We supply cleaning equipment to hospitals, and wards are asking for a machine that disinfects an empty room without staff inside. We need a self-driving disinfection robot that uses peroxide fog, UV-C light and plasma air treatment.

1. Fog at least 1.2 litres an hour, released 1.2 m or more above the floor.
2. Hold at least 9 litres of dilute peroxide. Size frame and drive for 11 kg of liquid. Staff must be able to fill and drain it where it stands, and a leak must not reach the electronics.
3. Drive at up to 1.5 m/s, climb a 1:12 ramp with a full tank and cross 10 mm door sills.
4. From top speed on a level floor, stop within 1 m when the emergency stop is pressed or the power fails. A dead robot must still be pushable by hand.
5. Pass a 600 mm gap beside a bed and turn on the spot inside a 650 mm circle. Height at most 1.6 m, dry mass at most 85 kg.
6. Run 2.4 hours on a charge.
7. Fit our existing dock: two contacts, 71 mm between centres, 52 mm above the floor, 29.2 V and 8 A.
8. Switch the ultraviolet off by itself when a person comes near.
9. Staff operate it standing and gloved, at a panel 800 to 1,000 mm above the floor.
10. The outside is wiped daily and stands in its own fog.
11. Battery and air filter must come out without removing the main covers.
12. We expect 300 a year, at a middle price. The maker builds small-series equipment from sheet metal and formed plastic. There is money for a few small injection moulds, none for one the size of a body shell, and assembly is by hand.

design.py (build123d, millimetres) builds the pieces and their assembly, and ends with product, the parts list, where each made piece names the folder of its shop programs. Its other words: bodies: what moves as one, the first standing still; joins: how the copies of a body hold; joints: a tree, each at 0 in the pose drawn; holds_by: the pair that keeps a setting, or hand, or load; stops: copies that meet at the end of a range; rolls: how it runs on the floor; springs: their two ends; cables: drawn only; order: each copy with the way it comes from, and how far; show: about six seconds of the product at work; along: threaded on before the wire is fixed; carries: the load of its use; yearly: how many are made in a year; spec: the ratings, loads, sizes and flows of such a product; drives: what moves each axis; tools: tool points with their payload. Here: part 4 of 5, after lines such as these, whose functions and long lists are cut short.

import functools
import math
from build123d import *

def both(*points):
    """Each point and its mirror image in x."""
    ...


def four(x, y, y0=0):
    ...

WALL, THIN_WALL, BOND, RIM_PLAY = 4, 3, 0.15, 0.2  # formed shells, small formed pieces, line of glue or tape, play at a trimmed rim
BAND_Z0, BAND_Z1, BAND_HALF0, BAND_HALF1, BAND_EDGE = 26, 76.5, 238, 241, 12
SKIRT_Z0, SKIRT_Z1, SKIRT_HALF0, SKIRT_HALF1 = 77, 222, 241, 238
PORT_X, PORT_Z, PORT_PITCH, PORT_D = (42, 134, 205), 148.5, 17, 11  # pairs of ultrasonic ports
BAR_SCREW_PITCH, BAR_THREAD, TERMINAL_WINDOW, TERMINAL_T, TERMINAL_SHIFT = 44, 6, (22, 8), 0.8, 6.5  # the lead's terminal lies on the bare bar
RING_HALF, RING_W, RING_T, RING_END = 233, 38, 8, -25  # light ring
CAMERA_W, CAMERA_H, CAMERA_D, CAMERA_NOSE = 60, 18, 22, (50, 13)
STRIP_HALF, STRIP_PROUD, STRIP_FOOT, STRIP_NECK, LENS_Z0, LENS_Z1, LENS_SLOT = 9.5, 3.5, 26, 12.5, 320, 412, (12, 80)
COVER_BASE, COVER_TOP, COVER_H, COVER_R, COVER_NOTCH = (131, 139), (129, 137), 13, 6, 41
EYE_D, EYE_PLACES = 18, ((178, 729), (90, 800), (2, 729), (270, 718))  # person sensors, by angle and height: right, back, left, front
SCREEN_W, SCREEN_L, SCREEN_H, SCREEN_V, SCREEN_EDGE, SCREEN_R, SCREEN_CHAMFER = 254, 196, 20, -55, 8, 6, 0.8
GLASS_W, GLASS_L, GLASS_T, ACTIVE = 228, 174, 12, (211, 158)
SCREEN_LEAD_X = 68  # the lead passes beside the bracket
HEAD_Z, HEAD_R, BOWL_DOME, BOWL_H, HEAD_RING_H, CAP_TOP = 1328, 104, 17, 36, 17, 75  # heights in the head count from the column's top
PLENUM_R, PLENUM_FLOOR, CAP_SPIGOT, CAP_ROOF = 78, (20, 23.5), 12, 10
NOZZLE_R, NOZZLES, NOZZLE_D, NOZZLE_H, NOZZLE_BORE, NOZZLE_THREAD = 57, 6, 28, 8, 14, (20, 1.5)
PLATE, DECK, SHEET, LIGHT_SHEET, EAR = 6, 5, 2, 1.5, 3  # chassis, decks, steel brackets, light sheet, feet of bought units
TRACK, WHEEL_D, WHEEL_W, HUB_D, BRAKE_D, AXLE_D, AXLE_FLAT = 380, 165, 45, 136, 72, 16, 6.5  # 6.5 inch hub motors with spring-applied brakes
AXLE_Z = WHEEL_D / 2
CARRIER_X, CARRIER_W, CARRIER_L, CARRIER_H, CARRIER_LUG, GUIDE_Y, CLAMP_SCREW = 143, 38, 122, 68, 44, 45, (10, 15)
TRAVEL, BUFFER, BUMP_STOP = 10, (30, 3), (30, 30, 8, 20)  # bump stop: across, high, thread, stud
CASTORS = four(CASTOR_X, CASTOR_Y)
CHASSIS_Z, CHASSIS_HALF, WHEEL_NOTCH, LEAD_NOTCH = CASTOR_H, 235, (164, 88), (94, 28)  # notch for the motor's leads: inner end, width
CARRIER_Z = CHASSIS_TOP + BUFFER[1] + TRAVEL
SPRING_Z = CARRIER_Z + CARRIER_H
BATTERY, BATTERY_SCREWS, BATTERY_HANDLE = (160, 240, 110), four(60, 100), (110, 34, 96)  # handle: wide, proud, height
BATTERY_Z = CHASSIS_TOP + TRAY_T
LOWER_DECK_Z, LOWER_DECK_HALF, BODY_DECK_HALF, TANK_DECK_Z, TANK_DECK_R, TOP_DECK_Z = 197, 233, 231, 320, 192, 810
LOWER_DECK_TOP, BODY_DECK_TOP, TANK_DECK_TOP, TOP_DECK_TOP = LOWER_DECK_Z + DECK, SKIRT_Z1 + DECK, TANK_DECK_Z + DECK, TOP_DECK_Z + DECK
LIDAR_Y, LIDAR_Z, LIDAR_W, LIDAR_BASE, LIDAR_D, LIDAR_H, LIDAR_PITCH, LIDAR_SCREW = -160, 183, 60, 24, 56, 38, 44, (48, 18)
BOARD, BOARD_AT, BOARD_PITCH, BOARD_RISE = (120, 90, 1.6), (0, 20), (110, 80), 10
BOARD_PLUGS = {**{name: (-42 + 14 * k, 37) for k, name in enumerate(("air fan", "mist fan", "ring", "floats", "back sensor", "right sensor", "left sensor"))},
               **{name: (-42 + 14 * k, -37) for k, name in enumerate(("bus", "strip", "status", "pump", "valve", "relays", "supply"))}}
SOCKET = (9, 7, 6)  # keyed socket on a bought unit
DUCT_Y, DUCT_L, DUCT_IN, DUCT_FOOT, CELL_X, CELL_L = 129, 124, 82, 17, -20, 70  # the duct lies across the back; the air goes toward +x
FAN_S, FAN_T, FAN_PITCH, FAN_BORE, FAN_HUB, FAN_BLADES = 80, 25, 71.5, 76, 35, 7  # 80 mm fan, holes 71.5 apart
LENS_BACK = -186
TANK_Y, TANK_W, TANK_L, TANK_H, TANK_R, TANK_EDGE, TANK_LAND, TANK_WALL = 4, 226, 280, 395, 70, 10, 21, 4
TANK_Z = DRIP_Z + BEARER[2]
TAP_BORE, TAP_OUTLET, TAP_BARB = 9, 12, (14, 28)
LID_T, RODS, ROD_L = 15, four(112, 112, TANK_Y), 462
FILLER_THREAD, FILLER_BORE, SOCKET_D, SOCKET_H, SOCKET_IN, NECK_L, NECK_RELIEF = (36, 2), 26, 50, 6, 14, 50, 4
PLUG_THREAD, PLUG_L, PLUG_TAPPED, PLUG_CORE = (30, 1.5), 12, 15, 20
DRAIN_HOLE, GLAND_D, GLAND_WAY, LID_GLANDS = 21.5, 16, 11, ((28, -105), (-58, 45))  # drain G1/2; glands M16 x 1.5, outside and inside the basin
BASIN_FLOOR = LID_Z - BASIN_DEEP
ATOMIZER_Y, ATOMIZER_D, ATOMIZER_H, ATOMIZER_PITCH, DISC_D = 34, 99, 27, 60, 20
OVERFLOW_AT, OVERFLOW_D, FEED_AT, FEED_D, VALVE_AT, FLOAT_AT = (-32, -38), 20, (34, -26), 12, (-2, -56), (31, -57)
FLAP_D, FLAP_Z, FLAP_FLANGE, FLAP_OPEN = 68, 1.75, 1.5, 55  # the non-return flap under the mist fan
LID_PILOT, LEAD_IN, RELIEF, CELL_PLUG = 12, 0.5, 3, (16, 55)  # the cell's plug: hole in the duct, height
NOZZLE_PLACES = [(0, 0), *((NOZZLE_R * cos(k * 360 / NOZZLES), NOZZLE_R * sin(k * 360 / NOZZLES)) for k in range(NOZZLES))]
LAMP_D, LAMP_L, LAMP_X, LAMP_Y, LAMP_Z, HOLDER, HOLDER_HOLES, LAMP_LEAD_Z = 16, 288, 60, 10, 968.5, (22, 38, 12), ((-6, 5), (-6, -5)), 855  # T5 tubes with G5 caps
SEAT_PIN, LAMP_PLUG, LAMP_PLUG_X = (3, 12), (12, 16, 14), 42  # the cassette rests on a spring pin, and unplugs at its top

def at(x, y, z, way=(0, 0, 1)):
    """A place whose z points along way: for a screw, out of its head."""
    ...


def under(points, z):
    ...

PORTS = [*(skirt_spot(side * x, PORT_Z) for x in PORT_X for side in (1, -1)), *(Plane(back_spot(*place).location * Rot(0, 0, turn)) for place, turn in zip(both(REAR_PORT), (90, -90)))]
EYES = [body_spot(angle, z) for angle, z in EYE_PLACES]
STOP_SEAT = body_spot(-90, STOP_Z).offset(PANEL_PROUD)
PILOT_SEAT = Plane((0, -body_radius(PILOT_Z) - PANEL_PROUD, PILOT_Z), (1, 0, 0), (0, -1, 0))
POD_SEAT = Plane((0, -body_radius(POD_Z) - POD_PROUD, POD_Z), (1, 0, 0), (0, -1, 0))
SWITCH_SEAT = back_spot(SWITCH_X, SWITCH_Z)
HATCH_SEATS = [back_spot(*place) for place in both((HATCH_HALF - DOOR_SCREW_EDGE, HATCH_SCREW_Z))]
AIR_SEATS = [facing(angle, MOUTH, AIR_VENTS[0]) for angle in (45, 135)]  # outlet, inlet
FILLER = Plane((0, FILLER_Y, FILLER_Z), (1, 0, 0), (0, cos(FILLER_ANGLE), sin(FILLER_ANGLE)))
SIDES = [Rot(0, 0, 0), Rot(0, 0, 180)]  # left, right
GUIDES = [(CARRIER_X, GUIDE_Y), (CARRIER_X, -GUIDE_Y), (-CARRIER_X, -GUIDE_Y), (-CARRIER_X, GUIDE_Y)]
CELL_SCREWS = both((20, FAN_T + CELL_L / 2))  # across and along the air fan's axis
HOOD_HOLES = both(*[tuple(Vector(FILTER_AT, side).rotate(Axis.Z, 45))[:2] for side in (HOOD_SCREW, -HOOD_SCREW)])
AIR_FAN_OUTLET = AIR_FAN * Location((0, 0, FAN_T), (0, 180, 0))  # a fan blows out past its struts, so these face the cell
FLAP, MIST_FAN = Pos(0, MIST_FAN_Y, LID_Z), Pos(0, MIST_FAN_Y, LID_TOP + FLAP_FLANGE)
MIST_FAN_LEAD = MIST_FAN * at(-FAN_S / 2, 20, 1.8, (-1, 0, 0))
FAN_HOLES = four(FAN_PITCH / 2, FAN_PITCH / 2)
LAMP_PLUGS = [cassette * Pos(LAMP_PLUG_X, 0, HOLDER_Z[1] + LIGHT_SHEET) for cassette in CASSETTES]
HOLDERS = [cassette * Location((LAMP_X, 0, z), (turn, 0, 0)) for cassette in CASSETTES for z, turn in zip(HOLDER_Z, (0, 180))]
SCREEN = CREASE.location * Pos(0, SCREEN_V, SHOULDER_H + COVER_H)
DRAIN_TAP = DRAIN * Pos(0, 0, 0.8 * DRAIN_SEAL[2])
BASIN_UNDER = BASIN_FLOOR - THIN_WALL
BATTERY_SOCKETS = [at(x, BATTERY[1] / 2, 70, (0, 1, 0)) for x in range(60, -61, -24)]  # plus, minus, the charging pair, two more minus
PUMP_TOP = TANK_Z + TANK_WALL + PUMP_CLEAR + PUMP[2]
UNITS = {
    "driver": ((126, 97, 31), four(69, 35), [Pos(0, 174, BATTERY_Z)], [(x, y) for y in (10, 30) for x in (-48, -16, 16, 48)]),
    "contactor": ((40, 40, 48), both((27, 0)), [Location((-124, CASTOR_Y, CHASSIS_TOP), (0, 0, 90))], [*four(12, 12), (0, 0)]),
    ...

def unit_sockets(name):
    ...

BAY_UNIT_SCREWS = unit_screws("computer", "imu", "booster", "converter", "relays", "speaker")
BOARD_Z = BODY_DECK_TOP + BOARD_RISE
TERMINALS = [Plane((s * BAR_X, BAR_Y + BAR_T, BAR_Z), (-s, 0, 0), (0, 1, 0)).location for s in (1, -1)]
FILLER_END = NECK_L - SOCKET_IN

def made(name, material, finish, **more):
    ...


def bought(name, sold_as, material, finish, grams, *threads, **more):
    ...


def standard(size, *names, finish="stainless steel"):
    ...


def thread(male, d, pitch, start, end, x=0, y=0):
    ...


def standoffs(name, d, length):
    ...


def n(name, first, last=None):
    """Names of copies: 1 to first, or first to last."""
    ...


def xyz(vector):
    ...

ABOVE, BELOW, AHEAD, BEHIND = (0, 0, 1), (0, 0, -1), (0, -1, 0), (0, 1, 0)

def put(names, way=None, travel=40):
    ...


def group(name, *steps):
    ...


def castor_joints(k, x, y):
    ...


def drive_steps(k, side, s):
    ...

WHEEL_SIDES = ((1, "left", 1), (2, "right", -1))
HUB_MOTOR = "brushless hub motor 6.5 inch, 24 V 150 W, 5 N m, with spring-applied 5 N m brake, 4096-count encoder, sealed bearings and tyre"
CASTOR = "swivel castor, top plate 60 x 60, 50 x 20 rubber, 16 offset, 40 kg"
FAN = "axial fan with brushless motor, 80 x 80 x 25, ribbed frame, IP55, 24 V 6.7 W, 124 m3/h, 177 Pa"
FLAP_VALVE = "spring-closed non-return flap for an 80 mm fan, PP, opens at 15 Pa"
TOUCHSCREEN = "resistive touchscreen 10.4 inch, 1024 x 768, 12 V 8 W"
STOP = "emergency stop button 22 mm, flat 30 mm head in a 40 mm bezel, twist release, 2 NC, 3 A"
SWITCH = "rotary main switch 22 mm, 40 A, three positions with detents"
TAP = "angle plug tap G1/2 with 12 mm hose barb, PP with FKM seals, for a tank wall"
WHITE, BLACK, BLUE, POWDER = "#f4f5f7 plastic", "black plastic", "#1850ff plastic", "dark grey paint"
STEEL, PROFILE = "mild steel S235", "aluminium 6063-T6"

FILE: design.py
def plug(name, k, copy=0):
    return UNITS[name][2][copy] * unit_sockets(name)[k] * Pos(0, 0, SOCKET[2])


def battery_plug(k):
    return Pos(0, 0, BATTERY_Z) * BATTERY_SOCKETS[k] * Pos(0, 0, SOCKET[2])


def board_plug(name):
    return Pos(*BOARD_AT, BOARD_Z + BOARD[2]) * Pos(*BOARD_PLUGS[name])


def switch_plug(x, y):
    return SWITCH_SEAT.location * at(x, y, -WALL - 37.1, BELOW)


def contact_plug(k):
    return TERMINALS[k] * Pos(TERMINAL_SHIFT, 0, 12)


def panel_plug(k, copy):
    """The socket under a plug panel."""
    return UNITS["panel"][2][copy] * under(UNITS["panel"][3], -DECK - SOCKET[2])[k]


def duct_plug(x):
    return at(CELL_X + x, DUCT_Y - FAN_S / 2, BODY_DECK_TOP + CELL_PLUG[1], AHEAD)


def eye_plug(k):
    return EYES[k].location * at(0, 0, -WALL - 10, BELOW)


def eye_side_plug(k, side):
    """The socket in a person sensor's side, for the lead to the next one."""
    return EYES[k].location * at(side * (EYE_D / 2 + 3.9), 0, -WALL - 5, (side, 0, 0))


def sonar_plug(k):
    return PORTS[k].location * at(0, PORT_PITCH, -WALL - 8, (0, 1, 0))


def holder_plug(k, side):
    return HOLDERS[k] * at(-5, side * HOLDER[1] / 2, HOLDER[2] / 2, (0, side, 0))


def cassette_plug(k, side):
    return LAMP_PLUGS[k] * at(3, side * LAMP_PLUG[1] / 2, LAMP_PLUG[2] / 2, (0, side, 0))


def motor_plug(k, y):
    return SIDES[k] * at(CARRIER_X - CARRIER_W / 2, y, AXLE_Z, (-1, 0, 0))


def cable(d, colour, start, end, *way, body="frame"):
    """From one plug along the points of its way into the other; body carries the far end."""
    first, last = Plane(start), Plane(end)
    return {"d": d, "finish": f"{colour} rubber",
            "through": [["frame", xyz(first.origin), xyz(first.z_dir)], *[["frame", list(point)] for point in way], [body, xyz(last.origin), xyz(-last.z_dir)]]}


# Rails and cables
#   24 V, 40 A: battery, main fuse, main switch at "on"; the two charging contacts (29.2 V, 8 A) go to the battery's charge port
#   24 V switched, 40 A: contactor, whose coil (12 V, 0.4 A) is fed through the stop button's first contact; it feeds the wheel driver and the relay block
#   24 V, 1 A: main switch at "push", to the wheel driver's release input; it lifts the brakes while all else is off
#   12 V, 10 A: logic converter, from the main switch, so that the computer stays on after a stop
#   36 V, 5 A: boost converter, from relay 1
#   5 V, 0.05 A: the switching board's regulator, for its controller and the person sensors
# Ties to posts and shells, the plugs themselves and the band's service loop are left out
# Loads, each on the cable below that bears its name; those on the battery and the red ones are single cores, all others are sheathed cables
#   hub motors (6 A, 15 A peak) and their encoders: wheel driver, which takes its orders over CAN and ramps at 1.5 m/s2 at most, so that no castor lifts
#   spring-applied brakes (24 V, 0.4 A each): the wheel driver's brake outputs; they close when the stop button or a lost supply drops the contactor, and hold 120 N at the tyres
#   atomizer (36 V, 4.2 A): boost converter; UV ballasts (1.7 A): relay 2; plasma cell (0.6 A): relay 3
#   pump, basin valve, both fans, the three lights and the relays' coils: transistor outputs of the switching board
#   level switch and the four person sensors (the front one in series with the left one), any of which drops relays 1 and 2: inputs of the switching board, which talks to the computer over RS-485
#   eight ultrasonic pairs and four cliff sensors: sonar controller
#   lidar, depth camera, inertial unit, sonar controller, touchscreen, speaker and the stop button's second contact: computer
# All that lies above the tank deck unplugs at its two panels, and each lamp cassette at its own plug
CABLES = [
    cable(6, "black", plug("driver", 3), motor_plug(0, 3),  # left motor
          (51, 172, 140), (62, 142, 144), (91, 129, 149), (117, 117, 146), (119, 62, 144), (117, 36, 150), (107, 13, 150), (99, 3, 132), (99, 3, 120), (101, 2, 97),
          body="left carrier"),
    cable(3, "black", plug("driver", 7), motor_plug(0, -3),  # left brake
          (56, 179, 136), (75, 142, 139), (118, 116, 137), (119, 64, 135), (114, 25, 141), (108, 3, 143), (99, -4, 132), (99, -4, 120), (106, -5, 93), body="left carrier"),
    cable(6, "black", plug("driver", 0), motor_plug(1, -3),  # right motor
          (-50, 169, 141), (-64, 142, 145), (-85, 122, 147), (-89, 94, 146), (-88, 46, 153), (-93, 15, 153), (-99, 3, 132), (-99, 3, 120), (-100, 3, 98), body="right carrier"),
    cable(3, "black", plug("driver", 4), motor_plug(1, 3),  # right brake
          (-58, 181, 135), (-60, 151, 133), (-86, 123, 133), (-87, 78, 135), (-89, 42, 133), (-85, 17, 138), (-93, 2, 141), (-99, -4, 132), (-99, -4, 120), body="right carrier"),
    cable(5, "red", battery_plug(0), plug("fuse", 0),  # battery to fuse
          (66, 140, 152), (82, 145, 152), (101, 140, 147), (118, 141, 129)),
    cable(5, "red", plug("fuse", 1), switch_plug(10, -10),  # fuse to main switch
          (124, 175, 112), (122, 172, 119), (118, 168, 125), (116, 165, 130), (116, 163, 138), (120, 167, 150)),
    cable(5, "red", switch_plug(-10, -10), plug("contactor", 1),  # main switch to contactor
          (116, 68, 155), (92, -10, 152), (87, -48, 156), (91, -87, 152), (85, -122, 153), (47, -129, 156), (3, -124, 151), (-48, -129, 155), (-84, -123, 155), (-90, -79, 153),
          (-88, -39, 154), (-93, -11, 151), (-112, 22, 151), (-114, 52, 153), (-120, 78, 150), (-118, 113, 154), (-113, 135, 151)),
    cable(5, "red", plug("contactor", 0), plug("driver", 5),  # contactor to wheel driver
          (-97, 170, 149), (-72, 173, 145), (-59, 181, 140), (-28, 193, 139)),
    cable(5, "black", battery_plug(4), plug("driver", 1),  # wheel driver's return
          (-35, 169, 146)),
    cable(5, "red", plug("contactor", 3), plug("relays", 3),  # contactor to relay block
          (-129, 133, 153), (-121, 75, 163), (-114, 55, 175), (-109, 49, 193), (-109, 49, 231), (-104, 45, 243), (-87, 27, 253), (-37, -12, 252), (-5, -49, 251), (12, -61, 256),
          (38, -83, 261), (72, -80, 270), (93, -85, 286), (108, -94, 282)),
    cable(5, "black", battery_plug(5), plug("relays", 6),  # relay block's return
          (-64, 138, 152), (-76, 144, 160), (-91, 118, 177), (-89, 71, 170), (-99, 57, 179), (-101, 49, 193), (-100, 47, 204), (-100, 49, 216), (-101, 49, 231), (-91, 43, 248),
          (-66, 21, 249), (-47, 3, 260), (-2, -43, 264), (35, -79, 273), (72, -89, 279), (108, -101, 279), (123, -105, 285), (148, -101, 287)),
    cable(4, "red", switch_plug(-10, 10), plug("converter", 0),  # main switch to logic converter
          (127, 136, 164), (119, 76, 168), (109, 49, 193), (108, 46, 206), (109, 49, 231), (110, 43, 242), (101, 31, 251), (87, 11, 247)),
    cable(4, "black", battery_plug(1), plug("converter", 1),  # logic converter's return
          (51, 142, 159), (65, 133, 164), (77, 124, 161), (117, 116, 167), (123, 93, 173), (120, 79, 176), (107, 62, 178), (101, 49, 193), (101, 47, 204), (101, 49, 231),
          (100, 41, 241), (101, 24, 245), (95, 13, 249), (88, 3, 250), (88, -12, 247)),
    cable(3, "red", switch_plug(10, 10), plug("driver", 6),  # brakes' release, for pushing
          (111, 159, 154), (86, 153, 147), (66, 162, 132), (41, 178, 122), (23, 196, 130)),
    cable(3, "red", contact_plug(1), battery_plug(3),  # charging plus
          (-25, -173, 66), (-25, -173, 80), (-32, -172, 88), (-58, -154, 86), (-85, -121, 90), (-87, -77, 94), (-88, 64, 94), (-88, 96, 94), (-85, 123, 105), (-42, 127, 131),
          (-22, 139, 145)),
    cable(3, "black", contact_plug(0), battery_plug(2),  # charging minus
          (25, -173, 66), (25, -173, 80), (32, -172, 88), (54, -157, 87), (86, -120, 85), (88, -70, 84), (103, -44, 86), (117, 23, 95), (117, 52, 95), (119, 78, 97),
          (117, 117, 123), (94, 121, 127), (71, 126, 132), (46, 126, 133), (21, 139, 144)),
    cable(5, "grey", plug("relays", 0), plug("booster", 1),  # relay 1 to boost converter
          (105, -112, 286), (54, -95, 281), (23, -87, 276), (7, -72, 262), (-18, -64, 254), (-35, -51, 248), (-62, -48, 244)),
    cable(4, "grey", plug("converter", 2), plug("computer", 4),  # logic converter to computer
          (35, -52, 246)),
    cable(3, "black", plug("converter", 3), plug("contactor", 2),  # 12 V for the contactor's coil
          (48, -27, 250), (29, -22, 251), (14, -13, 252), (-27, -3, 252), (-60, 25, 249), (-72, 32, 245), (-98, 40, 241), (-105, 42, 231), (-105, 42, 193), (-107, 55, 176),
          (-118, 78, 172), (-126, 138, 159)),
    cable(4, "grey", plug("computer", 3), plug("driver", 2),  # wheel driver's CAN
          (61, -30, 233), (76, -7, 235), (93, 8, 234), (106, 23, 245), (108, 34, 243), (105, 42, 231), (103, 40, 209), (105, 42, 193), (114, 51, 181), (119, 61, 180),
          (120, 76, 185), (119, 115, 182), (98, 128, 167), (77, 146, 159), (48, 172, 147)),
    cable(4, "grey", plug("computer", 0), at(0, LIDAR_Y, LIDAR_Z, BELOW),  # lidar
          (-30, -56, 242), (-61, -27, 240), (-81, 3, 243), (-95, 27, 243), (-101, 35, 231), (-103, 35, 219), (-101, 35, 193), (-94, 22, 172), (-88, -5, 173), (-90, -75, 175),
          (-84, -122, 173), (-38, -131, 176), (-28, -139, 170), (-12, -154, 166)),
    cable(3, "black", plug("computer", 2), plug("sonar", 12),  # sonar controller
          (32, -45, 251), (54, -19, 255), (77, 4, 242), (97, 30, 240), (101, 35, 231), (100, 36, 204), (101, 35, 193), (106, 24, 183), (107, 0, 190), (115, -30, 190),
          (119, -65, 190)),
    cable(3, "black", plug("sonar", 2), sonar_plug(0),  # ultrasonic pair
          (97, -175, 161), (88, -184, 167), (82, -187, 178), (74, -191, 189), (48, -219, 188)),
    cable(3, "black", plug("sonar", 3), sonar_plug(1),  # ultrasonic pair
          (78, -179, 161), (63, -195, 181), (40, -215, 187), (-6, -226, 188), (-29, -224, 185)),
    cable(3, "black", plug("sonar", 1), sonar_plug(2),  # ultrasonic pair
          (139, -174, 160), (138, -199, 176)),
    cable(3, "black", plug("sonar", 7), sonar_plug(3),  # ultrasonic pair
          (77, -161, 160), (58, -178, 182), (36, -192, 188), (-2, -198, 189), (-52, -195, 189), (-104, -197, 190), (-121, -206, 185)),
    cable(3, "black", plug("sonar", 0), sonar_plug(4),  # ultrasonic pair
          (152, -162, 161), (178, -152, 180)),
    cable(3, "black", plug("sonar", 11), sonar_plug(5),  # ultrasonic pair
          (39, -135, 159), (-34, -135, 167), (-64, -139, 188), (-129, -147, 190), (-176, -149, 189)),
    cable(3, "black", plug("sonar", 8), sonar_plug(6),  # ultrasonic pair at the back
          (136, -127, 160), (120, -107, 172), (123, -89, 174), (120, -65, 174), (117, 0, 173), (103, 35, 176), (97, 42, 193), (97, 42, 204), (97, 48, 215), (98, 67, 218),
          (99, 156, 216), (99, 192, 215)),
    cable(3, "black", plug("sonar", 10), sonar_plug(7),  # ultrasonic pair at the back
          (95, -133, 160), (75, -128, 163), (40, -131, 167), (-46, -128, 166), (-84, -123, 166), (-88, -94, 166), (-93, 3, 167), (-96, 26, 166), (-97, 42, 193), (-97, 42, 204),
          (-95, 47, 214), (-91, 67, 218), (-93, 121, 217), (-93, 150, 209)),
    cable(3, "black", plug("sonar", 4), plug("cliff", 0, 0),  # cliff sensor
          (124, -125, 150), (101, -120, 130), (80, -126, 105), (56, -144, 90), (31, -165, 86), (28, -169, 80), (28, -169, 66), (35, -167, 57), (54, -169, 55)),
    cable(3, "black", plug("sonar", 6), plug("cliff", 0, 1),  # cliff sensor
          (78, -127, 136), (48, -127, 109), (27, -131, 86), (-5, -146, 87), (-25, -164, 87), (-28, -169, 80), (-28, -169, 66), (-34, -168, 57), (-53, -168, 55)),
    cable(3, "black", plug("sonar", 9), plug("cliff", 0, 2),  # cliff sensor
          (99, -127, 132), (69, -135, 106), (31, -166, 91), (23, -168, 80), (23, -168, 66), (24, -159, 54), (21, -131, 61), (23, -77, 61), (22, 24, 62), (23, 90, 62),
          (50, 148, 63), (60, 161, 58)),
    cable(3, "black", plug("sonar", 5), plug("cliff", 0, 3),  # cliff sensor
          (97, -147, 148), (70, -135, 127), (19, -155, 88), (-15, -168, 91), (-23, -168, 80), (-23, -168, 66), (-24, -158, 53), (-21, -131, 62), (-24, -82, 62), (-23, 90, 62),
          (-39, 131, 62), (-50, 147, 63)),
    cable(3, "black", plug("computer", 1), plug("imu", 0),  # inertial unit
          (-11, -74, 250), (-8, -67, 252), (-2, -59, 257), (1, -50, 257)),
    cable(3, "black", plug("computer", 5), plug("speaker", 0),  # speaker
          (-36, -209, 250), (-57, -199, 252), (-74, -192, 248), (-91, -157, 251), (-98, -143, 251), (-108, -133, 253), (-118, -125, 265), (-124, -113, 266)),
    cable(3, "black", plug("computer", 6), board_plug("bus"),  # switching board's RS-485
          (-14, -208, 263), (-17, -191, 278), (-12, -113, 275), (-20, -86, 276), (-27, -75, 266), (-29, -46, 258), (-36, -25, 260), (-42, -18, 252)),
    cable(4, "grey", plug("relays", 5), board_plug("supply"),  # switching board's supply
          (133, -87, 284), (117, -71, 267), (108, -71, 253), (76, -45, 251), (54, -26, 265), (43, -17, 253)),
    cable(3, "black", plug("relays", 4), board_plug("relays"),  # relays' coils
          (118, -90, 280), (104, -78, 269), (96, -64, 253), (47, -31, 262), (36, -20, 259)),
    cable(4, "grey", plug("relays", 1), duct_plug(CELL_L / 2),  # plasma cell
          (137, -115, 277), (130, -107, 282), (120, -97, 276), (116, -90, 270), (112, -76, 267), (91, -57, 260), (74, -37, 260), (59, 9, 254), (36, 36, 254), (16, 58, 270)),
    cable(3, "black", board_plug("air fan"), duct_plug(-FAN_T / 2),  # air fan
          (-41, 58, 247)),
    cable(3, "black", board_plug("ring"), at(RING_HALF - RING_W - 3, RING_END - 3, LOWER_DECK_TOP + RING_T / 2, (-1, 0, 0)),  # light ring
          (-12, 58, 246), (0, 60, 261), (16, 61, 261), (41, 60, 260), (86, 59, 243), (111, 56, 247), (116, 48, 242), (113, 42, 231), (113, 42, 220), (124, 43, 209),
          (152, 32, 208), (193, 36, 207), (218, 41, 207), (227, 28, 207), (227, 22, 207), (213, -2, 208), (183, -7, 209), (181, -22, 208)),
    cable(5, "grey", plug("computer", 9), panel_plug(1, 0),  # touchscreen, up to the plug panel
          (27, -206, 251), (33, -211, 255), (41, -211, 261), (47, -204, 270), (52, -185, 277), (65, -169, 281), (101, -136, 280), (123, -112, 295), (136, -83, 295), (151, -58, 293),
          (163, -34, 293)),
    cable(5, "grey", plug("panel", 1, 0), SCREEN * at(SCREEN_LEAD_X, 0, SCREEN_H - GLASS_T, BELOW),  # touchscreen, from the plug panel on
          (149, -39, 384), (150, -38, 417), (150, -38, 487), (148, -40, 755), (149, -40, 789), (145, -43, 816), (135, -49, 831), (121, -53, 843), (91, -56, 843), (70, -62, 853)),
    cable(4, "grey", plug("contactor", 4), panel_plug(7, 0),  # stop button, in series with the contactor's coil, up to the plug panel
          (-123, 146, 160), (-119, 91, 178), (-120, 66, 180), (-119, 58, 179), (-117, 51, 181), (-113, 42, 193), (-114, 44, 221), (-113, 42, 231), (-104, 35, 252), (-77, 25, 267),
          (-13, -5, 267), (42, -8, 268), (130, -8, 286)),
    cable(4, "grey", plug("panel", 7, 0), STOP_SEAT.location * at(-10, 0, -28, (-1, 0, 0)),  # stop button, from the plug panel on
          (156, -42, 390), (150, -52, 409), (151, -55, 442), (146, -83, 473), (146, -89, 532), (128, -114, 560), (106, -118, 587), (63, -140, 627), (26, -141, 672), (5, -144, 714),
          (2, -139, 739), (-7, -149, 748), (-24, -166, 742), (-41, -168, 756), (-34, -161, 771), (-25, -155, 771)),
    cable(3, "black", plug("computer", 8), panel_plug(6, 0),  # stop button to computer, up to the plug panel
          (20, -210, 260), (37, -191, 275), (50, -165, 281), (80, -128, 284), (95, -109, 295), (135, -53, 302), (151, -28, 300)),
    cable(3, "black", plug("panel", 6, 0), STOP_SEAT.location * at(10, 0, -28, (1, 0, 0)),  # stop button to computer, from the plug panel on
          (148, -41, 375), (147, -57, 400), (148, -67, 431), (142, -90, 478), (137, -95, 530), (113, -119, 570), (102, -125, 595), (88, -127, 655), (50, -140, 725), (34, -144, 750)),
    cable(3, "black", plug("computer", 7), panel_plug(5, 0),  # depth camera, up to the plug panel
          (10, -211, 259), (27, -194, 274), (41, -175, 284), (71, -150, 288), (106, -115, 294), (124, -80, 301), (151, -57, 301), (154, -44, 301)),
    cable(3, "black", plug("panel", 5, 0), POD_SEAT.location * at(20, 0, -2 - CAMERA_D, BELOW),  # depth camera, from the plug panel on
          (150, -50, 363), (144, -84, 372), (115, -115, 397), (92, -124, 422), (62, -138, 452), (37, -144, 477)),
    cable(3, "black", board_plug("strip"), panel_plug(0, 0),  # upright light, up to the plug panel
          (-27, -17, 248), (-16, -13, 260), (13, -11, 260), (63, -7, 262), (123, -13, 274), (154, -26, 297), (163, -30, 302)),
    cable(3, "black", plug("panel", 0, 0), at(0, LENS_BACK + 2, LENS_Z0 + 16, BEHIND),  # upright light, from the plug panel on
          (159, -42, 358), (144, -82, 341), (116, -114, 333), (41, -150, 331), (17, -156, 331)),
    cable(3, "black", board_plug("status"), panel_plug(2, 0),  # status lamp, up to the plug panel
          (-13, -17, 247), (-3, -17, 262), (48, -16, 265), (93, -16, 268), (130, -14, 284), (148, -13, 292)),
    cable(3, "black", plug("panel", 2, 0), PILOT_SEAT.location * at(0, 10, -10, BELOW),  # status lamp, from the plug panel on
          (161, -46, 398), (158, -55, 433), (155, -76, 458), (146, -94, 477), (140, -104, 519), (122, -122, 540), (89, -152, 573), (58, -166, 605), (27, -174, 649), (21, -168, 659),
          (7, -162, 672)),
    cable(3, "black", board_plug("left sensor"), panel_plug(3, 0),  # left person sensor, up to the plug panel
          (42, 57, 249), (47, 51, 259), (59, 31, 256), (76, 16, 259), (107, 7, 267), (142, 2, 287)),
    cable(3, "black", plug("panel", 3, 0), eye_plug(2),  # left person sensor, from the plug panel on
          (183, 9, 379), (182, 8, 430), (181, 8, 492), (169, 10, 653), (175, 6, 675), (170, 10, 692), (153, 9, 714)),
    cable(3, "black", eye_side_plug(3, 1), eye_side_plug(2, -1),  # front person sensor to the left one, along the upper shell
          (44, -166, 719), (86, -149, 721), (122, -122, 723), (149, -86, 725), (166, -44, 727)),
    cable(3, "black", board_plug("back sensor"), panel_plug(4, 0),  # back person sensor, up to the plug panel
          (15, 57, 247), (25, 54, 261), (49, 36, 263), (81, 21, 265), (141, 11, 285)),
    cable(3, "black", plug("panel", 4, 0), eye_plug(1),  # back person sensor, from the plug panel on
          (178, 16, 387), (178, 23, 441), (173, 49, 467), (152, 90, 510), (122, 118, 549), (113, 123, 590), (91, 131, 629), (64, 145, 674), (34, 152, 734), (27, 150, 762)),
    cable(3, "black", board_plug("right sensor"), panel_plug(9, 0),  # right person sensor, up to the plug panel
          (29, 57, 247), (38, 51, 262), (85, 26, 272)),
    cable(3, "black", plug("panel", 9, 0), eye_plug(0),  # right person sensor, from the plug panel on
          (152, 6, 357), (148, -25, 356), (148, -49, 369), (145, -82, 379), (122, -110, 401), (76, -140, 448), (5, -142, 519), (-76, -133, 600), (-102, -120, 626), (-127, -113, 650),
          (-146, -91, 673)),
    cable(5, "black", plug("booster", 0), panel_plug(9, 1),  # atomizer, up to the plug panel
          (-85, -8, 255), (-91, 0, 271), (-102, 1, 275), (-132, -2, 273), (-152, -3, 286), (-166, 10, 298)),
    cable(5, "black", plug("panel", 9, 1), Pos(0, ATOMIZER_Y, BASIN_FLOOR + ATOMIZER_H + 18),  # atomizer, from the plug panel on
          (-149, 36, 387), (-147, 37, 433), (-148, 35, 514), (-144, 36, 589), (-145, 35, 624), (-125, 38, 667), (-122, 34, 728), (-123, 36, 754), (-111, 39, 766), (-96, 39, 781),
          (-74, 42, 797), (-64, 44, 794), (-58, 45, 786), (-57, 45, 775), (-58, 45, 745), (-57, 40, 690), (-31, 35, 663)),
    cable(4, "grey", plug("relays", 2), panel_plug(2, 1),  # UV ballasts, up to the plug panel
          (151, -114, 286), (130, -112, 289), (111, -105, 290), (76, -82, 297), (46, -82, 300), (19, -70, 311), (-6, -70, 310), (-39, -49, 314), (-63, -52, 311), (-95, -40, 315),
          (-120, -38, 311), (-144, -16, 297)),
    cable(4, "grey", plug("panel", 2, 1), plug("ballast", 0, 1),  # UV ballasts, from the plug panel on
          (-157, 16, 371), (-151, 24, 383), (-150, 28, 403), (-150, 26, 485), (-148, 27, 570), (-147, 26, 626), (-147, 30, 644), (-143, 33, 747), (-147, 37, 792), (-145, 27, 816),
          (-133, 25, 839), (-122, 20, 859), (-111, 7, 859)),
    cable(3, "black", board_plug("pump"), panel_plug(5, 1),  # pump, up to the plug panel
          (1, -18, 250), (-4, -22, 258), (-18, -27, 259), (-38, -18, 259), (-65, -8, 258), (-99, -10, 274), (-128, -11, 277), (-148, -17, 291)),
    cable(3, "black", plug("panel", 5, 1), Pos(FEED_AT[0] + 12, FEED_AT[1] + 4, PUMP_TOP),  # pump, from the plug panel on
          (-179, -39, 376), (-174, -56, 408), (-174, -56, 443), (-170, -62, 471), (-163, -70, 532), (-144, -85, 554), (-123, -89, 581), (-107, -103, 598), (-99, -115, 627), (-86, -127, 640),
          (-50, -141, 681), (-40, -139, 708), (-19, -145, 737), (7, -135, 765), (14, -129, 777), (20, -128, 789), (26, -121, 797), (30, -109, 794), (30, -106, 786), (30, -106, 780),
          (30, -106, 766), (30, -106, 757), (30, -106, 745), (31, -105, 734), (33, -99, 705), (31, -94, 660), (35, -88, 571), (36, -72, 533), (40, -56, 482)),
    cable(3, "black", board_plug("valve"), panel_plug(6, 1),  # basin valve, up to the plug panel
          (13, -17, 247), (3, -22, 265), (-21, -22, 271), (-73, -15, 265), (-137, -16, 278)),
    cable(3, "black", plug("panel", 6, 1), at(VALVE_AT[0], VALVE_AT[1] - 13, BASIN_UNDER - 15, AHEAD),  # basin valve, from the plug panel on
          (-172, -40, 382), (-170, -50, 416), (-170, -52, 476), (-169, -53, 503), (-144, -85, 540), (-129, -95, 578), (-118, -112, 599), (-105, -123, 626), (-70, -142, 661), (-47, -141, 715),
          (-29, -143, 740), (0, -136, 763), (4, -131, 777), (20, -114, 797), (26, -106, 786), (26, -106, 779), (26, -106, 763), (26, -106, 745), (26, -103, 664), (18, -95, 630),
          (17, -93, 604)),
    cable(3, "black", board_plug("floats"), panel_plug(7, 1),  # level switch, up to the plug panel
          (-4, 53, 254), (-24, 38, 256), (-53, 9, 262), (-72, -2, 266), (-90, -3, 277), (-123, -5, 280), (-151, -4, 292)),
    cable(3, "black", plug("panel", 7, 1), at(FLOAT_AT[0], FLOAT_AT[1] - 9, BASIN_UNDER - 2.5, AHEAD),  # level switch, from the plug panel on
          (-164, -38, 403), (-164, -47, 488), (-142, -85, 528), (-131, -100, 566), (-117, -114, 588), (-92, -138, 643), (-67, -142, 682), (-56, -138, 712), (-43, -141, 737), (-8, -136, 763),
          (2, -124, 785), (19, -107, 799), (28, -103, 786), (28, -102, 777), (28, -103, 745), (24, -92, 648), (27, -93, 592), (27, -84, 567)),
    cable(3, "black", board_plug("mist fan"), panel_plug(8, 1),  # mist fan, up to the plug panel
          (-27, 57, 250), (-31, 51, 259), (-49, 36, 258), (-57, 28, 261), (-100, 19, 262), (-121, 8, 272), (-157, 2, 297)),
    cable(3, "black", plug("panel", 8, 1), MIST_FAN_LEAD,  # mist fan, from the plug panel on
          (-158, -28, 394), (-146, -37, 433), (-146, -37, 501), (-140, -36, 636), (-138, -36, 723), (-111, -36, 766)),
    cable(4, "grey", plug("ballast", 1, 1), plug("ballast", 0),  # from ballast to ballast
          (-79, 8, 875), (-46, 7, 876), (42, 7, 876), (77, 5, 875)),
    cable(3, "white", cassette_plug(0, -1), holder_plug(0, -1),  # left lamps, lower ends
          (46, 47, 1271), (46, 43, 1239), (46, 42, 1186), (46, 42, 1042), (46, 42, 1002), (51, 38, 971)),
    cable(3, "white", cassette_plug(0, 1), holder_plug(1, -1),  # left lamps, upper ends
          (43, 94, 1282), (45, 102, 1278), (52, 100, 1265)),
    cable(4, "white", plug("ballast", 2, 0), LAMP_PLUGS[0] * Pos(0, 0, LAMP_PLUG[2]),  # left ballast to its lamp plug
          (99, 45, 862), (90, 64, 860), (79, 70, 855), (70, 70, 855), (57, 68, 866), (63, 67, 893), (66, 67, 934), (63, 46, 953), (61, 45, 971), (58, 42, 986),
          (54, 42, 1014), (57, 41, 1166), (54, 42, 1238), (57, 40, 1269), (53, 55, 1299), (46, 67, 1295)),
    cable(3, "white", cassette_plug(1, -1), holder_plug(2, -1),  # right lamps, lower ends
          (-46, 93, 1271), (-46, 97, 1239), (-46, 98, 1191), (-46, 98, 1115), (-46, 98, 1048), (-46, 98, 997), (-50, 102, 971)),
    cable(3, "white", cassette_plug(1, 1), holder_plug(3, -1),  # right lamps, upper ends
          (-44, 51, 1281), (-43, 43, 1280), (-48, 37, 1271), (-53, 44, 1263)),
    cable(4, "white", plug("ballast", 2, 1), LAMP_PLUGS[1] * Pos(0, 0, LAMP_PLUG[2]),  # right ballast to its lamp plug
          (-99, 45, 862), (-90, 64, 860), (-79, 70, 855), (-70, 70, 855), (-56, 67, 867), (-63, 67, 895), (-68, 70, 922), (-62, 94, 953), (-62, 95, 970), (-57, 97, 984),
          (-56, 97, 1015), (-57, 99, 1147), (-54, 97, 1219), (-58, 95, 1270), (-61, 89, 1296), (-51, 76, 1300)),
]

product = {
    "name": "Hospital disinfection spray robot",
    "yearly": 300,
    "pieces": {
        **made("Bottom band", "ABS", "silver paint"),
        **made("Charging insert", "PA12", BLACK),
        **made("Charging contact", "brass C360", "nickel"),
        **made("Skirt", "ABS", WHITE),
        **made("Skirt block", "PA12", "grey plastic"),
        **made("Battery hatch", "ABS", WHITE),
        **made("Hatch lug", "PA12", "grey plastic"),
        **made("Light ring", "acrylic", BLUE),
        **made("Bell shell", "ABS", WHITE),
        **made("Bell anchor", "PA12", "grey plastic"),
        **made("Right bell anchor", "PA12", "grey plastic"),
        **made("Bell foot", "PA12", "grey plastic"),
        **made("Service door", "ABS", WHITE),
        **made("Upper door lug", "PA12", "grey plastic"),
        **made("Lower door lug", "PA12", "grey plastic"),
        **made("Seam trim", "ABS", BLACK),
        **made("Camera bezel", "PA12", "black paint"),
        **made("Strip lens", "resin", "#1e78ff plastic"),
        **made("Strip foot", "PA12", "black paint"),
        **made("Upper shell", "ABS", WHITE),
        **made("Face panel", "resin", BLACK),
        **made("Shoulder", "ABS", "silver paint"),
        **made("Top cover", "ABS", BLACK),
        **made("Screen housing", "aluminium 6061-T6", "#f4f5f7 paint"),
        **made("Column", PROFILE, "#eef1f6 paint"),
        **made("Column collar", "resin", "#dfe3ea plastic"),
        **made("Collar seal", "rubber EPDM", "grey rubber"),
        **made("Head bowl", "PP", WHITE),
        **made("Head ring", "aluminium 6061-T6", "aluminium"),
        **made("Head cap", "PP", WHITE, threads=[thread(False, *NOZZLE_THREAD, CAP_TOP, CAP_TOP - CAP_ROOF, x, y) for x, y in NOZZLE_PLACES]),
        **made("Nozzle", "PP", WHITE, threads=[thread(True, *NOZZLE_THREAD, -RELIEF, -CAP_ROOF)]),
        **made("Chassis plate", STEEL, POWDER),
        **made("Lower deck", STEEL, "black paint"),
        **made("Body deck", STEEL, "black paint"),
        **made("Tank deck", STEEL, POWDER),
        **made("Top deck", STEEL, POWDER),
        **made("Lower post", PROFILE, "aluminium"),
        **made("Middle post", PROFILE, "aluminium"),
        **made("Upper post", PROFILE, "aluminium"),
        **made("Wheel carrier", "aluminium 6061-T6", "aluminium"),
        **made("Axle cap", STEEL, "zinc steel"),
        **made("Guide post", "hardened shaft steel", "steel"),
        **made("Wheel spring", "stainless steel 304", "stainless steel"),
        **made("Drop buffer", "rubber NBR", "black rubber"),
        **made("Battery tray", STEEL, "zinc steel"),
        **made("Battery strap", STEEL, POWDER),
        **made("Lidar bracket", STEEL, "black paint"),
        **made("Gap wall", STEEL, "black paint"),
        **made("Air duct", "aluminium 5052-H32", "aluminium"),
        **made("Inlet hood", "ABS", "grey plastic"),
        **made("Outlet hood", "ABS", "grey plastic"),
        **made("Intake cowl", "ABS", "grey plastic"),
        **made("Switching board", "FR4", "green plastic"),
        **made("Drip tray", "PP", "grey plastic"),
        **made("Spill pipe", "PP", "grey plastic"),
        **made("Tank bearer", "PP", "grey plastic"),
        **made("Hose socket", "PP", "grey plastic"),
        **made("Tank", "HDPE", "#e6e4da plastic"),
        **made("Filler socket", "HDPE", "#e6e4da plastic", threads=[thread(False, *FILLER_THREAD, SOCKET_H, -SOCKET_IN)]),
        **made("Filler neck", "HDPE", WHITE, threads=[thread(True, *FILLER_THREAD, -NECK_RELIEF, -SOCKET_H - SOCKET_IN), thread(False, *PLUG_THREAD, FILLER_END - SOCKET_H, FILLER_END - SOCKET_H - PLUG_TAPPED)]),
        **made("Tank gasket", "foam", "#b5482f foam"),  # closed-cell silicone sponge, which shuts with 50 N a rod
        **made("Tank lid", "PP", "light grey plastic"),
        **made("Mist basin", "PP", "light grey plastic"),
        **made("Overflow pipe", "PP", "light grey plastic"),
        **made("Feed pipe", "PP", "light grey plastic"),
        **made("Mist pipe", "PP", "light grey plastic"),
        **made("Baffle", "stainless steel 316", "stainless steel"),
        **made("Lamp reflector", "aluminium 5052-H32", "polished aluminium"),
        **made("Screen bracket", STEEL, POWDER),
        **made("Shell stay", STEEL, POWDER),
        **bought("Hub motor stator", HUB_MOTOR, "steel", "steel", 1950),
        **bought("Hub motor rotor", HUB_MOTOR, "aluminium", "black paint", 1350),
        **bought("Tyre", HUB_MOTOR, "rubber", "black rubber", 350),
        **bought("Castor plate", CASTOR, "zinc steel", "zinc steel", 86),
        **bought("Castor fork", CASTOR, "zinc steel", "zinc steel", 93),
        **bought("Castor wheel", CASTOR, "rubber", "dark grey rubber", 33),
        **bought("Guide bush", "linear ball bush 12 x 21 x 30, standard, 410 N", "bearing steel", "ground steel", 32),
        **bought("Bump stop", "rubber stop buffer 30 x 30 M8, stud 20 mm", "rubber", "black rubber", 41, thread(True, BUMP_STOP[2], 1.25, 0, -BUMP_STOP[3])),
        **bought("Guide washer", "large washer ISO 7093 M6", "stainless steel", "stainless steel", 2.8),
        **bought("Battery", "lithium battery pack 24 V 35 Ah with protection board, thermistor and a fused charge port behind a blocking diode", "ABS", "#24509c plastic", 8500,
                 *[thread(False, 4, 0.7, 0, 10, x, y) for x, y in BATTERY_SCREWS]),
        **bought("Wheel driver", "two-channel servo driver 24 V, 15 A a channel, 30 A peak, CAN, two brake outputs with a fused release input", "aluminium", "black paint", 450),
        **bought("Contactor", "DC contactor 50 A, 12 V coil 5 W with suppressor", "pa6", BLACK, 180),
        **bought("Main fuse", "fuse holder with 40 A fuse", "pa6", "red plastic", 60),
        **bought("Main switch", SWITCH, "pa6", BLACK, 70, thread(True, 22, 1.5, 6.1, -WALL)),
        **bought("Main switch knob", SWITCH, "pa6", "red plastic", 3),
        **bought("Panel nut", "panel nut M22 x 1.5", "pa6", "grey plastic", 3, thread(False, 22, 1.5, 0, 4)),
        **bought("Ultrasonic pair", "ultrasonic range sensor, two 40 kHz transducers, 5 V", "ABS", BLACK, 12),
        **bought("Sonar controller", "twelve-channel range sensor controller 12 V 2 W", "ABS", BLACK, 70),
        **bought("Cliff sensor", "infrared cliff sensor, 20 to 150 mm, 5 V", "ABS", BLACK, 12),
        **bought("Plug panel", "bulkhead panel with ten keyed, sealed couplers, 50 V 8 A", "pa6", BLACK, 45),
        **bought("Ring terminal", "crimp ring terminal M3, bent 90 degrees, 1.5-2.5 mm2", "copper", "tin", 0.7),
        **bought("Terminal washer", "spring lock washer M3, DIN 127 B, 3.1 x 6.2 x 0.8", "spring steel", "zinc steel", 0.1),

        **bought("Lidar", "lidar 240 degrees, 10 m, 12 V 3 W", "PC", BLACK, 170, *[thread(False, 3, 0.5, 0, 7, x, y) for x, y in four(LIDAR_PITCH / 2, LIDAR_PITCH / 2)]),
        **bought("Depth camera", "depth camera module, USB, 5 V 2 W", "aluminium", "#1a1c22 plastic", 45),
        **bought("Person sensor", "infrared person sensor 18 mm, 5 V, output closed at rest, with a second socket for a sensor in series", "ABS", "#2a2d33 plastic", 9),
        **bought("Inertial unit", "nine-axis inertial sensor, USB, 5 V", "aluminium", "orange paint", 25),
        **bought("Computer", "fanless navigation computer with Wi-Fi, 12 V 25 W", "aluminium", "dark grey paint", 1100),
        **bought("Boost converter", "potted DC converter 24 V to 36 V, 180 W", "aluminium", "aluminium", 320),
        **bought("Logic converter", "potted DC converter 24 V to 12 V, 120 W", "aluminium", "aluminium", 300),
        **bought("Relay block", "relay block, three fused 10 A channels and a fused 3 A tap, 24 V coils", "pa6", "blue plastic", 130),
        **bought("Speaker", "boxed loudspeaker 8 ohm 3 W", "ABS", BLACK, 55),
        **bought("Plasma cell", "plasma air cell with its supply, 24 V 15 W", "PBT", "grey plastic", 650, *[thread(False, 4, 0.7, FAN_T, FAN_T + 8, x, y) for x, y in FAN_HOLES],
                 *[{"male": False, "d": 4, "pitch": 0.7, "from": [x, -FAN_S / 2, z], "to": [x, 7 - FAN_S / 2, z]} for x, z in CELL_SCREWS]),
        **bought("Air filter", "pleated air filter cassette 84 x 81 x 14, with flange and finger loop", "PP", "white plastic", 45),
        **bought("Hood tape", "self-adhesive EPDM foam tape 6 x 5, 400 mm", "foam", "black foam", 2),
        **bought("Cowl tape", "self-adhesive EPDM foam tape 6 x 5 with a slip skin, 180 mm", "foam", "black foam", 1),
        **bought("Flap valve", FLAP_VALVE, "PP", "white plastic", 12),
        **bought("Flap", FLAP_VALVE, "PP", "white plastic", 1.7),
        **bought("Fan frame", FAN, "pbt, glass-filled", BLACK, 70),
        **bought("Fan rotor", FAN, "pbt, glass-filled", "dark grey plastic", 40),
        **bought("Atomizer", "ultrasonic atomizer, five 1.7 MHz discs, 36 V 150 W, 1.5 l/h, 316L, with level and heat cut-out", "stainless steel 316", "stainless steel", 900,
                 *[thread(False, 4, 0.7, 0, 8, x) for x, _ in both((ATOMIZER_PITCH / 2, 0))]),
        **bought("Pump", "submersible pump 24 V 3 W, 1.5 l/min at 0.3 m, PP and FKM, push-in outlet 12", "PP", BLACK, 120),
        **bought("Basin valve", "potted solenoid drain valve 24 V 4 W, open at rest, PP and FKM, M10 x 1", "PP", BLACK, 60, thread(True, 10, 1, 0, 8)),
        **bought("Level switch", "twin float switch, PP, M10 x 1", "PP", "white plastic", 35, thread(True, 10, 1, 0, 8)),
        **bought("Basin nut", "locknut M10 x 1, PP", "PP", "white plastic", 0.5, thread(False, 10, 1, 0, 4)),
        **bought("Drain tap", TAP, "PP", "grey plastic", 16, thread(True, 21, 1.814, 0, -12)),
        **bought("Drain tap plug", TAP, "PP", "blue plastic", 6),
        **bought("Drain seal", "flat gasket G1/2, 30 x 21 x 2, FKM", "rubber FKM", "black rubber", 1.3),
        **bought("Seal washer", "sealing washer 5 x 9 x 1, PTFE", "PTFE", "white plastic", 0.1),
        **bought("Drain nut", "backnut G1/2, PP", "PP", "grey plastic", 2, thread(False, 21, 1.814, 0, 6)),
        **bought("Drain hose", "convoluted silicone hose 12 x 16, 370 mm", "silicone", "white rubber", 35),
        **bought("Hose clamp", "ear clamp for a 16 mm hose", "stainless steel", "stainless steel", 2),
        **bought("Tank buffer", "hollow rubber buffer 22 x 40 for an M6 rod, EPDM", "rubber EPDM", "black rubber", 16),
        **bought("Filler grommet", "membrane grommet for a 64 mm hole, 4 mm panel, EPDM", "rubber EPDM", "light grey rubber", 11),
        **bought("Filler cap", "winged screw plug M30 x 1.5 with seal and vent membrane", "HDPE", WHITE, 9, thread(True, *PLUG_THREAD, 0, -PLUG_L)),
        **bought("Cable gland", "cable gland M16 x 1.5, PVDF, IP68, with sealing ring", "PVDF", "light grey plastic", 8, thread(True, GLAND_D, 1.5, 0, -10)),  # the one outside the basin has a three-hole insert
        **bought("Small grommet", "snap-in rubber grommet for a 16 mm hole, 2 to 2.5 mm panel", "rubber", "black rubber", 1.2),
        **bought("Chassis grommet", "snap-in rubber grommet for a 16 mm hole, 6 mm panel", "rubber", "black rubber", 1.7),
        **bought("Deck grommet", "snap-in rubber grommet for a 30 mm hole, 5 mm panel", "rubber", "black rubber", 5),
        **bought("UV lamp", "UV-C lamp T5, G5 caps, 8 W", "glass", "#dfe8f5 glass", 25),
        **bought("Lamp holder", "twin lamp holder G5", "ceramic", "white plastic", 18, *[thread(False, 3, 0.5, 0, 7, x, y) for x, y in HOLDER_HOLES]),
        **bought("Lamp contact", "twin lamp holder G5", "phosphor bronze", "nickel", 0.5, flexible=True),
        **bought("Lamp plug", "keyed eight-way lamp connector, screw-down", "PBT", "white plastic", 4, thread(False, 3, 0.5, 0, 7.5)),
        **bought("Seat pin", "slotted spring pin 3 x 12", "spring steel", "blackened steel", 0.4),
        **bought("Lamp ballast", "ballast for two 8 W UV tubes, 24 V 20 W", "aluminium", "white paint", 110),
        **bought("Quartz pane", "frosted quartz glass 328 x 40 x 2", "glass", "#dde6e2 plastic", 58),
        **bought("Ring LED strip", "blue LED strip 24 V 4 W, self-adhesive", "silicone", BLUE, 12),
        **bought("Upright LED strip", "blue LED strip 24 V 0.6 W, self-adhesive", "silicone", BLUE, 2),
        **bought("Status lamp", "blue LED lamp 18 x 38, 24 V 0.3 W", "PC", "#2048ff plastic", 7),
        **bought("Touchscreen", TOUCHSCREEN, "steel", BLACK, 700),
        **bought("Touchscreen face", TOUCHSCREEN, "PET", "#6f86c9 plastic", 40),
        **bought("Stop button", STOP, "pa6", "#b8202a plastic", 30, thread(True, 22, 1.5, 0, -14)),
        **bought("Stop button head", STOP, "pa6", "red plastic", 6),
        **standoffs("Deck standoff", 4, SKIRT_Z1 - LOWER_DECK_TOP),
        **standoffs("Board standoff", 3, BOARD_RISE),
        **standoffs("Screen standoff", 4, COVER_H - THIN_WALL),
        **standoffs("Band standoff", 4, CHASSIS_Z - BAND_Z0 - WALL),
        # The machine screws of running gear and frame go in with medium threadlocker, which is not listed
        **standard("ISO4762 M6x20", "Axle cap screw", "Post screw"),
        **standard("ISO4762 M6x12", "Guide foot screw"),
        **standard("ISO4762 M5x20", "Column screw"),
        **standard("ISO4762 M5x12", "Skirt screw", "Anchor screw"),
        **standard("ISO4762 M5x10", "Tray screw"),
        **standard("ISO4762 M5x8", "Battery screw"),
        **standard("ISO4762 M4x40", "Mist fan screw"),
        **standard("ISO4762 M4x30", "Air fan screw"),
        **standard("ISO7380 M6x20", "Middle post screw"),  # low heads, over the battery
        **standard("ISO7380 M6x8", "Castor screw"),
        **standard("ISO7380 M5x20", "Column foot screw"),  # low heads, over the intake cowl
        **standard("ISO7380 M4x12", "Body deck screw"),
        **standard("ISO7380 M4x10", "Atomizer screw", "Door screw", "Band screw", "Screen screw", "Shell screw"),
        **standard("ISO7380 M4x8", "Unit screw", "Bay screw", "Cell screw"),
        **standard("ISO7380 M4x6", "Bracket screw"),
        **standard("ISO7380 M3x10", "Contact screw"),
        **standard("ISO7380 M3x8", "Lidar screw", "Holder screw"),
        **standard("ISO7380 M3x6", "Board screw", "Terminal screw"),
        **standard("ISO10642 M6x16", "Deck screw"),
        **standard("ISO10642 M4x12", "Pack screw"),
        **standard("TAPPING 3.5x25", "Head screw"),
        **standard("TAPPING 2.9x13", "Basin screw", "Cowl screw"),
        **standard("TAPPING 2.9x9.5", "Baffle screw"),
        **standard("TAPPING 2.9x6.5", "Flank screw"),
        **standard(f"ROD M6x{ROD_L}", "Tie rod"),
        **standard("ISO4032 M6", "Rod nut"),
        **standard("ISO7040 M6", "Lid nut"),
        **standard("CLINCH M4", "Clinch nut"),
        **standard("ISO7089 M6", "Rod washer"),
        **standard("INSERT M4x6", "Door insert", finish="brass"),
        **standard("ORING 50x2.5", "Pipe seal", finish="black rubber FKM"),
        **standard("ORING 152x2.5", "Cap seal", finish="black rubber FKM"),
    },
    "bodies": {
        "frame": ["Chassis plate-1"],
        **{f"{side} carrier": [f"Wheel carrier-{k}", f"Hub motor stator-{k}", f"Axle cap-{k}", f"Bump stop-{k}", *n("Axle cap screw", 4 * k - 3, 4 * k), *n("Guide bush", 2 * k - 1, 2 * k), *n("Guide bush", 2 * k + 3, 2 * k + 4)] for k, side, _ in WHEEL_SIDES},
        **{f"{side} wheel": [f"Hub motor rotor-{k}", f"Tyre-{k}"] for k, side, _ in WHEEL_SIDES},
        **{f"castor {k} {part}": [f"Castor {part}-{k}"] for k in range(1, 5) for part in ("fork", "wheel")},
        "mist fan": ["Fan rotor-1"],
        "air fan": ["Fan rotor-2"],
        "flap": ["Flap-1"],
        "stop button": ["Stop button head-1"],
        "main switch": ["Main switch knob-1"],
        "drain tap": ["Drain tap plug-1"],
    },
    "joins": [
        *[[bush, f"Wheel carrier-{1 + k // 2 % 2}", "glue"] for k, bush in enumerate(n("Guide bush", 8))],  # retaining compound
        *[[buffer, "Chassis plate-1", "glue"] for buffer in n("Drop buffer", 4)],  # self-adhesive
        *[[part, "Skirt-1", "glue"] for part in n("Skirt block", 4) + n("Hatch lug", 2) + n("Ultrasonic pair", len(PORTS))],
        *[[part, "Bell shell-1", "glue"] for part in ("Seam trim-1", "Bell anchor-1", "Right bell anchor-1", *n("Bell foot", 2), *n("Upper door lug", 2), "Lower door lug-1", "Camera bezel-1", "Strip lens-1", "Strip foot-1")],
        *[[insert, lug, "press"] for insert, lug in zip(n("Door insert", 5), (*n("Upper door lug", 2), "Lower door lug-1", *n("Hatch lug", 2)))],  # knurled, and melted in
        *[[f"Clinch nut-{k}", f"Shell stay-{k}", "press"] for k in (1, 2)],
        *[[pin, "Column-1", "press"] for pin in n("Seat pin", 2)],
        *[[f"Tank buffer-{k}", f"Tie rod-{k}", "press"] for k in range(1, 5)],
        *[[part, "Upper shell-1", "glue"] for part in (*n("Person sensor", len(EYES)), "Face panel-1", "Shoulder-1")],
        *[[pane, "Column-1", "glue"] for pane in n("Quartz pane", 2)],  # silicone
        *[[pipe, "Mist basin-1", "weld"] for pipe in ("Overflow pipe-1", "Feed pipe-1")],  # hot gas
        *[[lamp, f"Lamp contact-{k + k // 2 * 2 + end}", "clamp"] for k, lamp in enumerate(n("UV lamp", 4)) for end in (1, 3)],
        *[[part, "Drip tray-1", "weld"] for part in ("Spill pipe-1", "Hose socket-1", *n("Tank bearer", 3))],  # hot gas
        ["Mist pipe-1", "Tank lid-1", "weld"],  # hot gas
        ["Drain hose-1", "Drain tap-1", "press"],
        ["Hose clamp-1", "Drain hose-1", "crimp"],
        ["Filler socket-1", "Tank-1", "weld"],  # spin weld
        ["Pump-1", "Feed pipe-1", "press"],  # a push-in fitting, whose toothed collet grips the pipe
        ["Light ring-1", "Lower deck-1", "glue"],  # foam tape
        *[[tape, hood, "glue"] for tape, hood in (("Hood tape-1", "Outlet hood-1"), ("Hood tape-2", "Inlet hood-1"), ("Cowl tape-1", "Intake cowl-1"))],  # self-adhesive
        ["Air filter-1", "Inlet hood-1", "rests"],
        ["Collar seal-1", "Column collar-1", "glue"],
        ["Ring LED strip-1", "Light ring-1", "glue"],
        ["Upright LED strip-1", "Strip lens-1", "glue"],
        ["Depth camera-1", "Camera bezel-1", "glue"],
        ["Status lamp-1", "Face panel-1", "glue"],
        ["Column collar-1", "Shoulder-1", "glue"],
        ["Touchscreen-1", "Screen housing-1", "glue"],  # foam tape
        ["Charging insert-1", "Bottom band-1", "glue"],
    ],
    "joints": [
        *[{"name": f"{side} suspension", "type": "slide", "on": "frame", "moves": f"{side} carrier", "at": [s * CARRIER_X, 0, CARRIER_Z], "axis": [0, 0, 1], "range": [-TRAVEL, TRAVEL]} for _, side, s in WHEEL_SIDES],
        *[{"name": f"{side} wheel", "type": "hinge", "on": f"{side} carrier", "moves": f"{side} wheel", "at": [s * TRACK / 2, 0, AXLE_Z], "axis": [1, 0, 0]} for _, side, s in WHEEL_SIDES],
        *[joint for k, (x, y) in enumerate(CASTORS, 1) for joint in castor_joints(k, x, y)],
        {"name": "mist fan", "type": "hinge", "on": "frame", "moves": "mist fan", "at": xyz(MIST_FAN.position), "axis": [0, 0, 1]},
        {"name": "air fan", "type": "hinge", "on": "frame", "moves": "air fan", "at": xyz(AIR_FAN_OUTLET.position), "axis": [-1, 0, 0]},
        {"name": "flap", "type": "hinge", "on": "frame", "moves": "flap", "at": xyz((FLAP * Pos(0, FLAP_D / 2, FLAP_Z)).position), "axis": [1, 0, 0], "range": [0, FLAP_OPEN], "holds_by": "load"},
        {"name": "stop button", "type": "slide", "on": "frame", "moves": "stop button", "at": xyz(STOP_SEAT.origin), "axis": xyz(-STOP_SEAT.z_dir), "range": [0, 4], "holds_by": ["Stop button head-1", "Stop button-1"]},  # it latches, and a twist frees it
        {"name": "main switch", "type": "hinge", "on": "frame", "moves": "main switch", "at": xyz(SWITCH_SEAT.origin), "axis": xyz(SWITCH_SEAT.z_dir), "range": [-90, 90], "holds_by": ["Main switch knob-1", "Main switch-1"]},  # push, off, on
        {"name": "drain tap", "type": "hinge", "on": "frame", "moves": "drain tap", "at": xyz((DRAIN_TAP * Pos(0, 0, TAP_OUTLET)).position), "axis": [0, 1, 0], "range": [0, 90], "holds_by": ["Drain tap plug-1", "Drain tap-1"]},
    ],
    "stops": [stop for k, side, _ in WHEEL_SIDES for stop in (
        {"joint": f"{side} suspension", "at": -TRAVEL, "between": [f"Wheel carrier-{k}", f"Drop buffer-{2 * k - 1}"]},
        {"joint": f"{side} suspension", "at": TRAVEL, "between": [f"Bump stop-{k}", "Lower deck-1"]})],
    "springs": [{"copy": f"Wheel spring-{k}", "from": ["left carrier" if x > 0 else "right carrier", [x, y, SPRING_Z]], "to": ["frame", [x, y, LOWER_DECK_Z]]} for k, (x, y) in enumerate(GUIDES, 1)],
    "drives": [
        *[{"joint": f"{side} wheel", "by": [f"Hub motor stator-{k}", f"Hub motor rotor-{k}"], "rated": 5, "peak": 12, "speed": 1040, "brake": True} for k, side, _ in WHEEL_SIDES],
        *[{"joint": joint, "by": [f"Fan frame-{k}", f"Fan rotor-{k}"], "rated": 0.005, "peak": 0.01, "speed": 44400} for k, joint in enumerate(("mist fan", "air fan"), 1)],
    ],
    "tools": [{"on": "Tank-1", "at": [0, TANK_Y, TANK_Z + 100], "payload_kg": 11}],
    "rolls": {"along": [0, -1, 0], "wheels": [*[[f"{side} wheel", f"Tyre-{k}"] for k, side, _ in WHEEL_SIDES], *[[f"castor {k} roll", f"Castor wheel-{k}"] for k in range(1, 5)]]},
    "carries": [{"on": ["Tank-1"], "newtons": 110}],
    "cables": CABLES,
    # Service, on the standing robot: battery and wheel driver slide out through the hatch, with fuse and contactor beside it; filter, tap, hose and plug panels lie behind the door.
    # With the head off, the lamp cassettes unplug and lift out by their hooks. With the shells' leads unplugged and two screws out, the upper shell slides up the column with the screen on it;
    # the bell follows once the filler neck and two anchor screws are out. The mist unit unplugs too, and lifts out after the top deck.
    "order": [
        put("Chassis plate-1"),
        put(n("Chassis grommet", 2), ABOVE),
        put(n("Cliff sensor", 4), BELOW),
        put(n("Unit screw", 5, 12), BELOW),
        *[put([f"Castor {part}-{k}" for part in ("plate", "fork", "wheel")], BELOW) for k in range(1, 5)],
        *[{"put": n("Castor screw", 16)[k::2], "path": [[0, 0, -14], [12 * s, 0, 0], [0, 0, -70]]} for k, s in enumerate((1, -1))],
        put(n("Drop buffer", 4), ABOVE),
        *[step for k, side, s in WHEEL_SIDES for step in drive_steps(k, side, s)],
        put(n("Guide post", 4), ABOVE, 120),
        put(n("Guide washer", 4), BELOW),
        put(n("Guide foot screw", 4), BELOW),
        put(n("Wheel spring", 4), ABOVE, 90),
        put(n("Battery strap", 2), ABOVE, 140),
        put(n("Battery screw", 4), ABOVE, 140),
        put(["Main fuse-1", "Contactor-1"], ABOVE, 140),
        put(n("Unit screw", 4), ABOVE, 140),
        put(n("Lower post", 4), ABOVE, 140),
        put(n("Post screw", 8), BELOW),
        group("skirt", put("Skirt-1"), put(n("Skirt block", 4), BELOW), *[put(f"Ultrasonic pair-{k}", -port.z_dir) for k, port in enumerate(PORTS[:6], 1)],
              *[step for k, seat in enumerate(HATCH_SEATS, 1) for step in (put(f"Hatch lug-{k}", -seat.z_dir), put(f"Door insert-{k + 3}", seat.z_dir))],
              put(["Main switch-1", "Main switch knob-1"], -SWITCH_SEAT.z_dir), put("Panel nut-1", SWITCH_SEAT.z_dir)),
        put("@skirt", ABOVE, 160),
        put(n("Skirt screw", 4), ABOVE, 160),
        group("lower deck", put("Lower deck-1"), put(n("Deck grommet", 2), ABOVE), put("Lidar bracket-1", BELOW), put(n("Bracket screw", 4), BELOW), put("Lidar-1", ABOVE), put(n("Lidar screw", 4), BELOW),
              put("Sonar controller-1", BELOW), put(n("Bracket screw", 25, 26), BELOW), put(n("Middle post", 4), ABOVE), put(n("Middle post screw", 8), BELOW)),
        put("@lower deck", ABOVE, 60),
        put(n("Deck screw", 12), ABOVE),
        put(n("Gap wall", 2), ABOVE),
        put(n("Bracket screw", 5, 8), ABOVE),
        put("Light ring-1", ABOVE),
        put("Ring LED strip-1", ABOVE),
        *[put(f"Ultrasonic pair-{k}", -port.z_dir) for k, port in enumerate(PORTS[6:], 7)],
        put(n("Deck standoff", 5), ABOVE),
        group("air unit", put("Plasma cell-1"), put(["Fan frame-2", "Fan rotor-2"], (-1, 0, 0)), put(n("Air fan screw", 4), (-1, 0, 0)), put("Air duct-1", ABOVE, 100), put(n("Cell screw", 2), ABOVE)),
        *[group(f"hood {k}", put(hood), put(f"Hood tape-{k}", seat.z_dir)) for k, (hood, seat) in enumerate(zip(("Outlet hood-1", "Inlet hood-1"), AIR_SEATS), 1)],
        group("electronics deck", put("Body deck-1"), put(n("Deck grommet", 3, 4), ABOVE), put(n("Board standoff", 4), ABOVE), put("Switching board-1", ABOVE), put(n("Board screw", 4), ABOVE),
              put(["Computer-1", "Inertial unit-1", "Boost converter-1", "Logic converter-1", "Relay block-1", "Speaker-1"], ABOVE),
              put("@hood 1", ABOVE, 100), put("@hood 2", ABOVE, 100), put("@air unit", ABOVE, 100), put(n("Bracket screw", 9, 12), ABOVE, 100), put(n("Bay screw", len(BAY_UNIT_SCREWS + HOOD_HOLES)), ABOVE, 100)),
        put("@electronics deck", ABOVE, 120),
        put(n("Body deck screw", 5), ABOVE, 120),
        group("upper frame", put("Tank deck-1"), put(n("Plug panel", 2), ABOVE), put(n("Unit screw", 17, 20), ABOVE), put(n("Upper post", 4), ABOVE), put(n("Post screw", 9, 16), BELOW), put(n("Tie rod", 4), ABOVE), put(n("Rod nut", 4), BELOW)),
        put("@upper frame", ABOVE),
        put(n("Deck screw", 13, 20), ABOVE),
        group("tray", put("Drip tray-1"), put("Spill pipe-1", BELOW), put([*n("Tank bearer", 3), "Hose socket-1"], ABOVE)),
        put("@tray", ABOVE, 800),
        put(n("Tank buffer", 4), ABOVE, 480),
        group("tank", put("Tank-1"), put("Filler socket-1", FILLER.z_dir), put("Drain seal-1", BEHIND), put(["Drain tap-1", "Drain tap plug-1"], BEHIND),
              {"put": ["Drain nut-1"], "path": [[0, -20, 0], [0, 0, 60], [0, -100, 0], [0, 0, TANK_H]]}, group("hose", put("Drain hose-1"), put("Hose clamp-1", (-1, 0, 0), 15)), put("@hose", (1, 0, 0), 16)),
        put("@tank", ABOVE, 500),
        put("Tank gasket-1", ABOVE, 80),
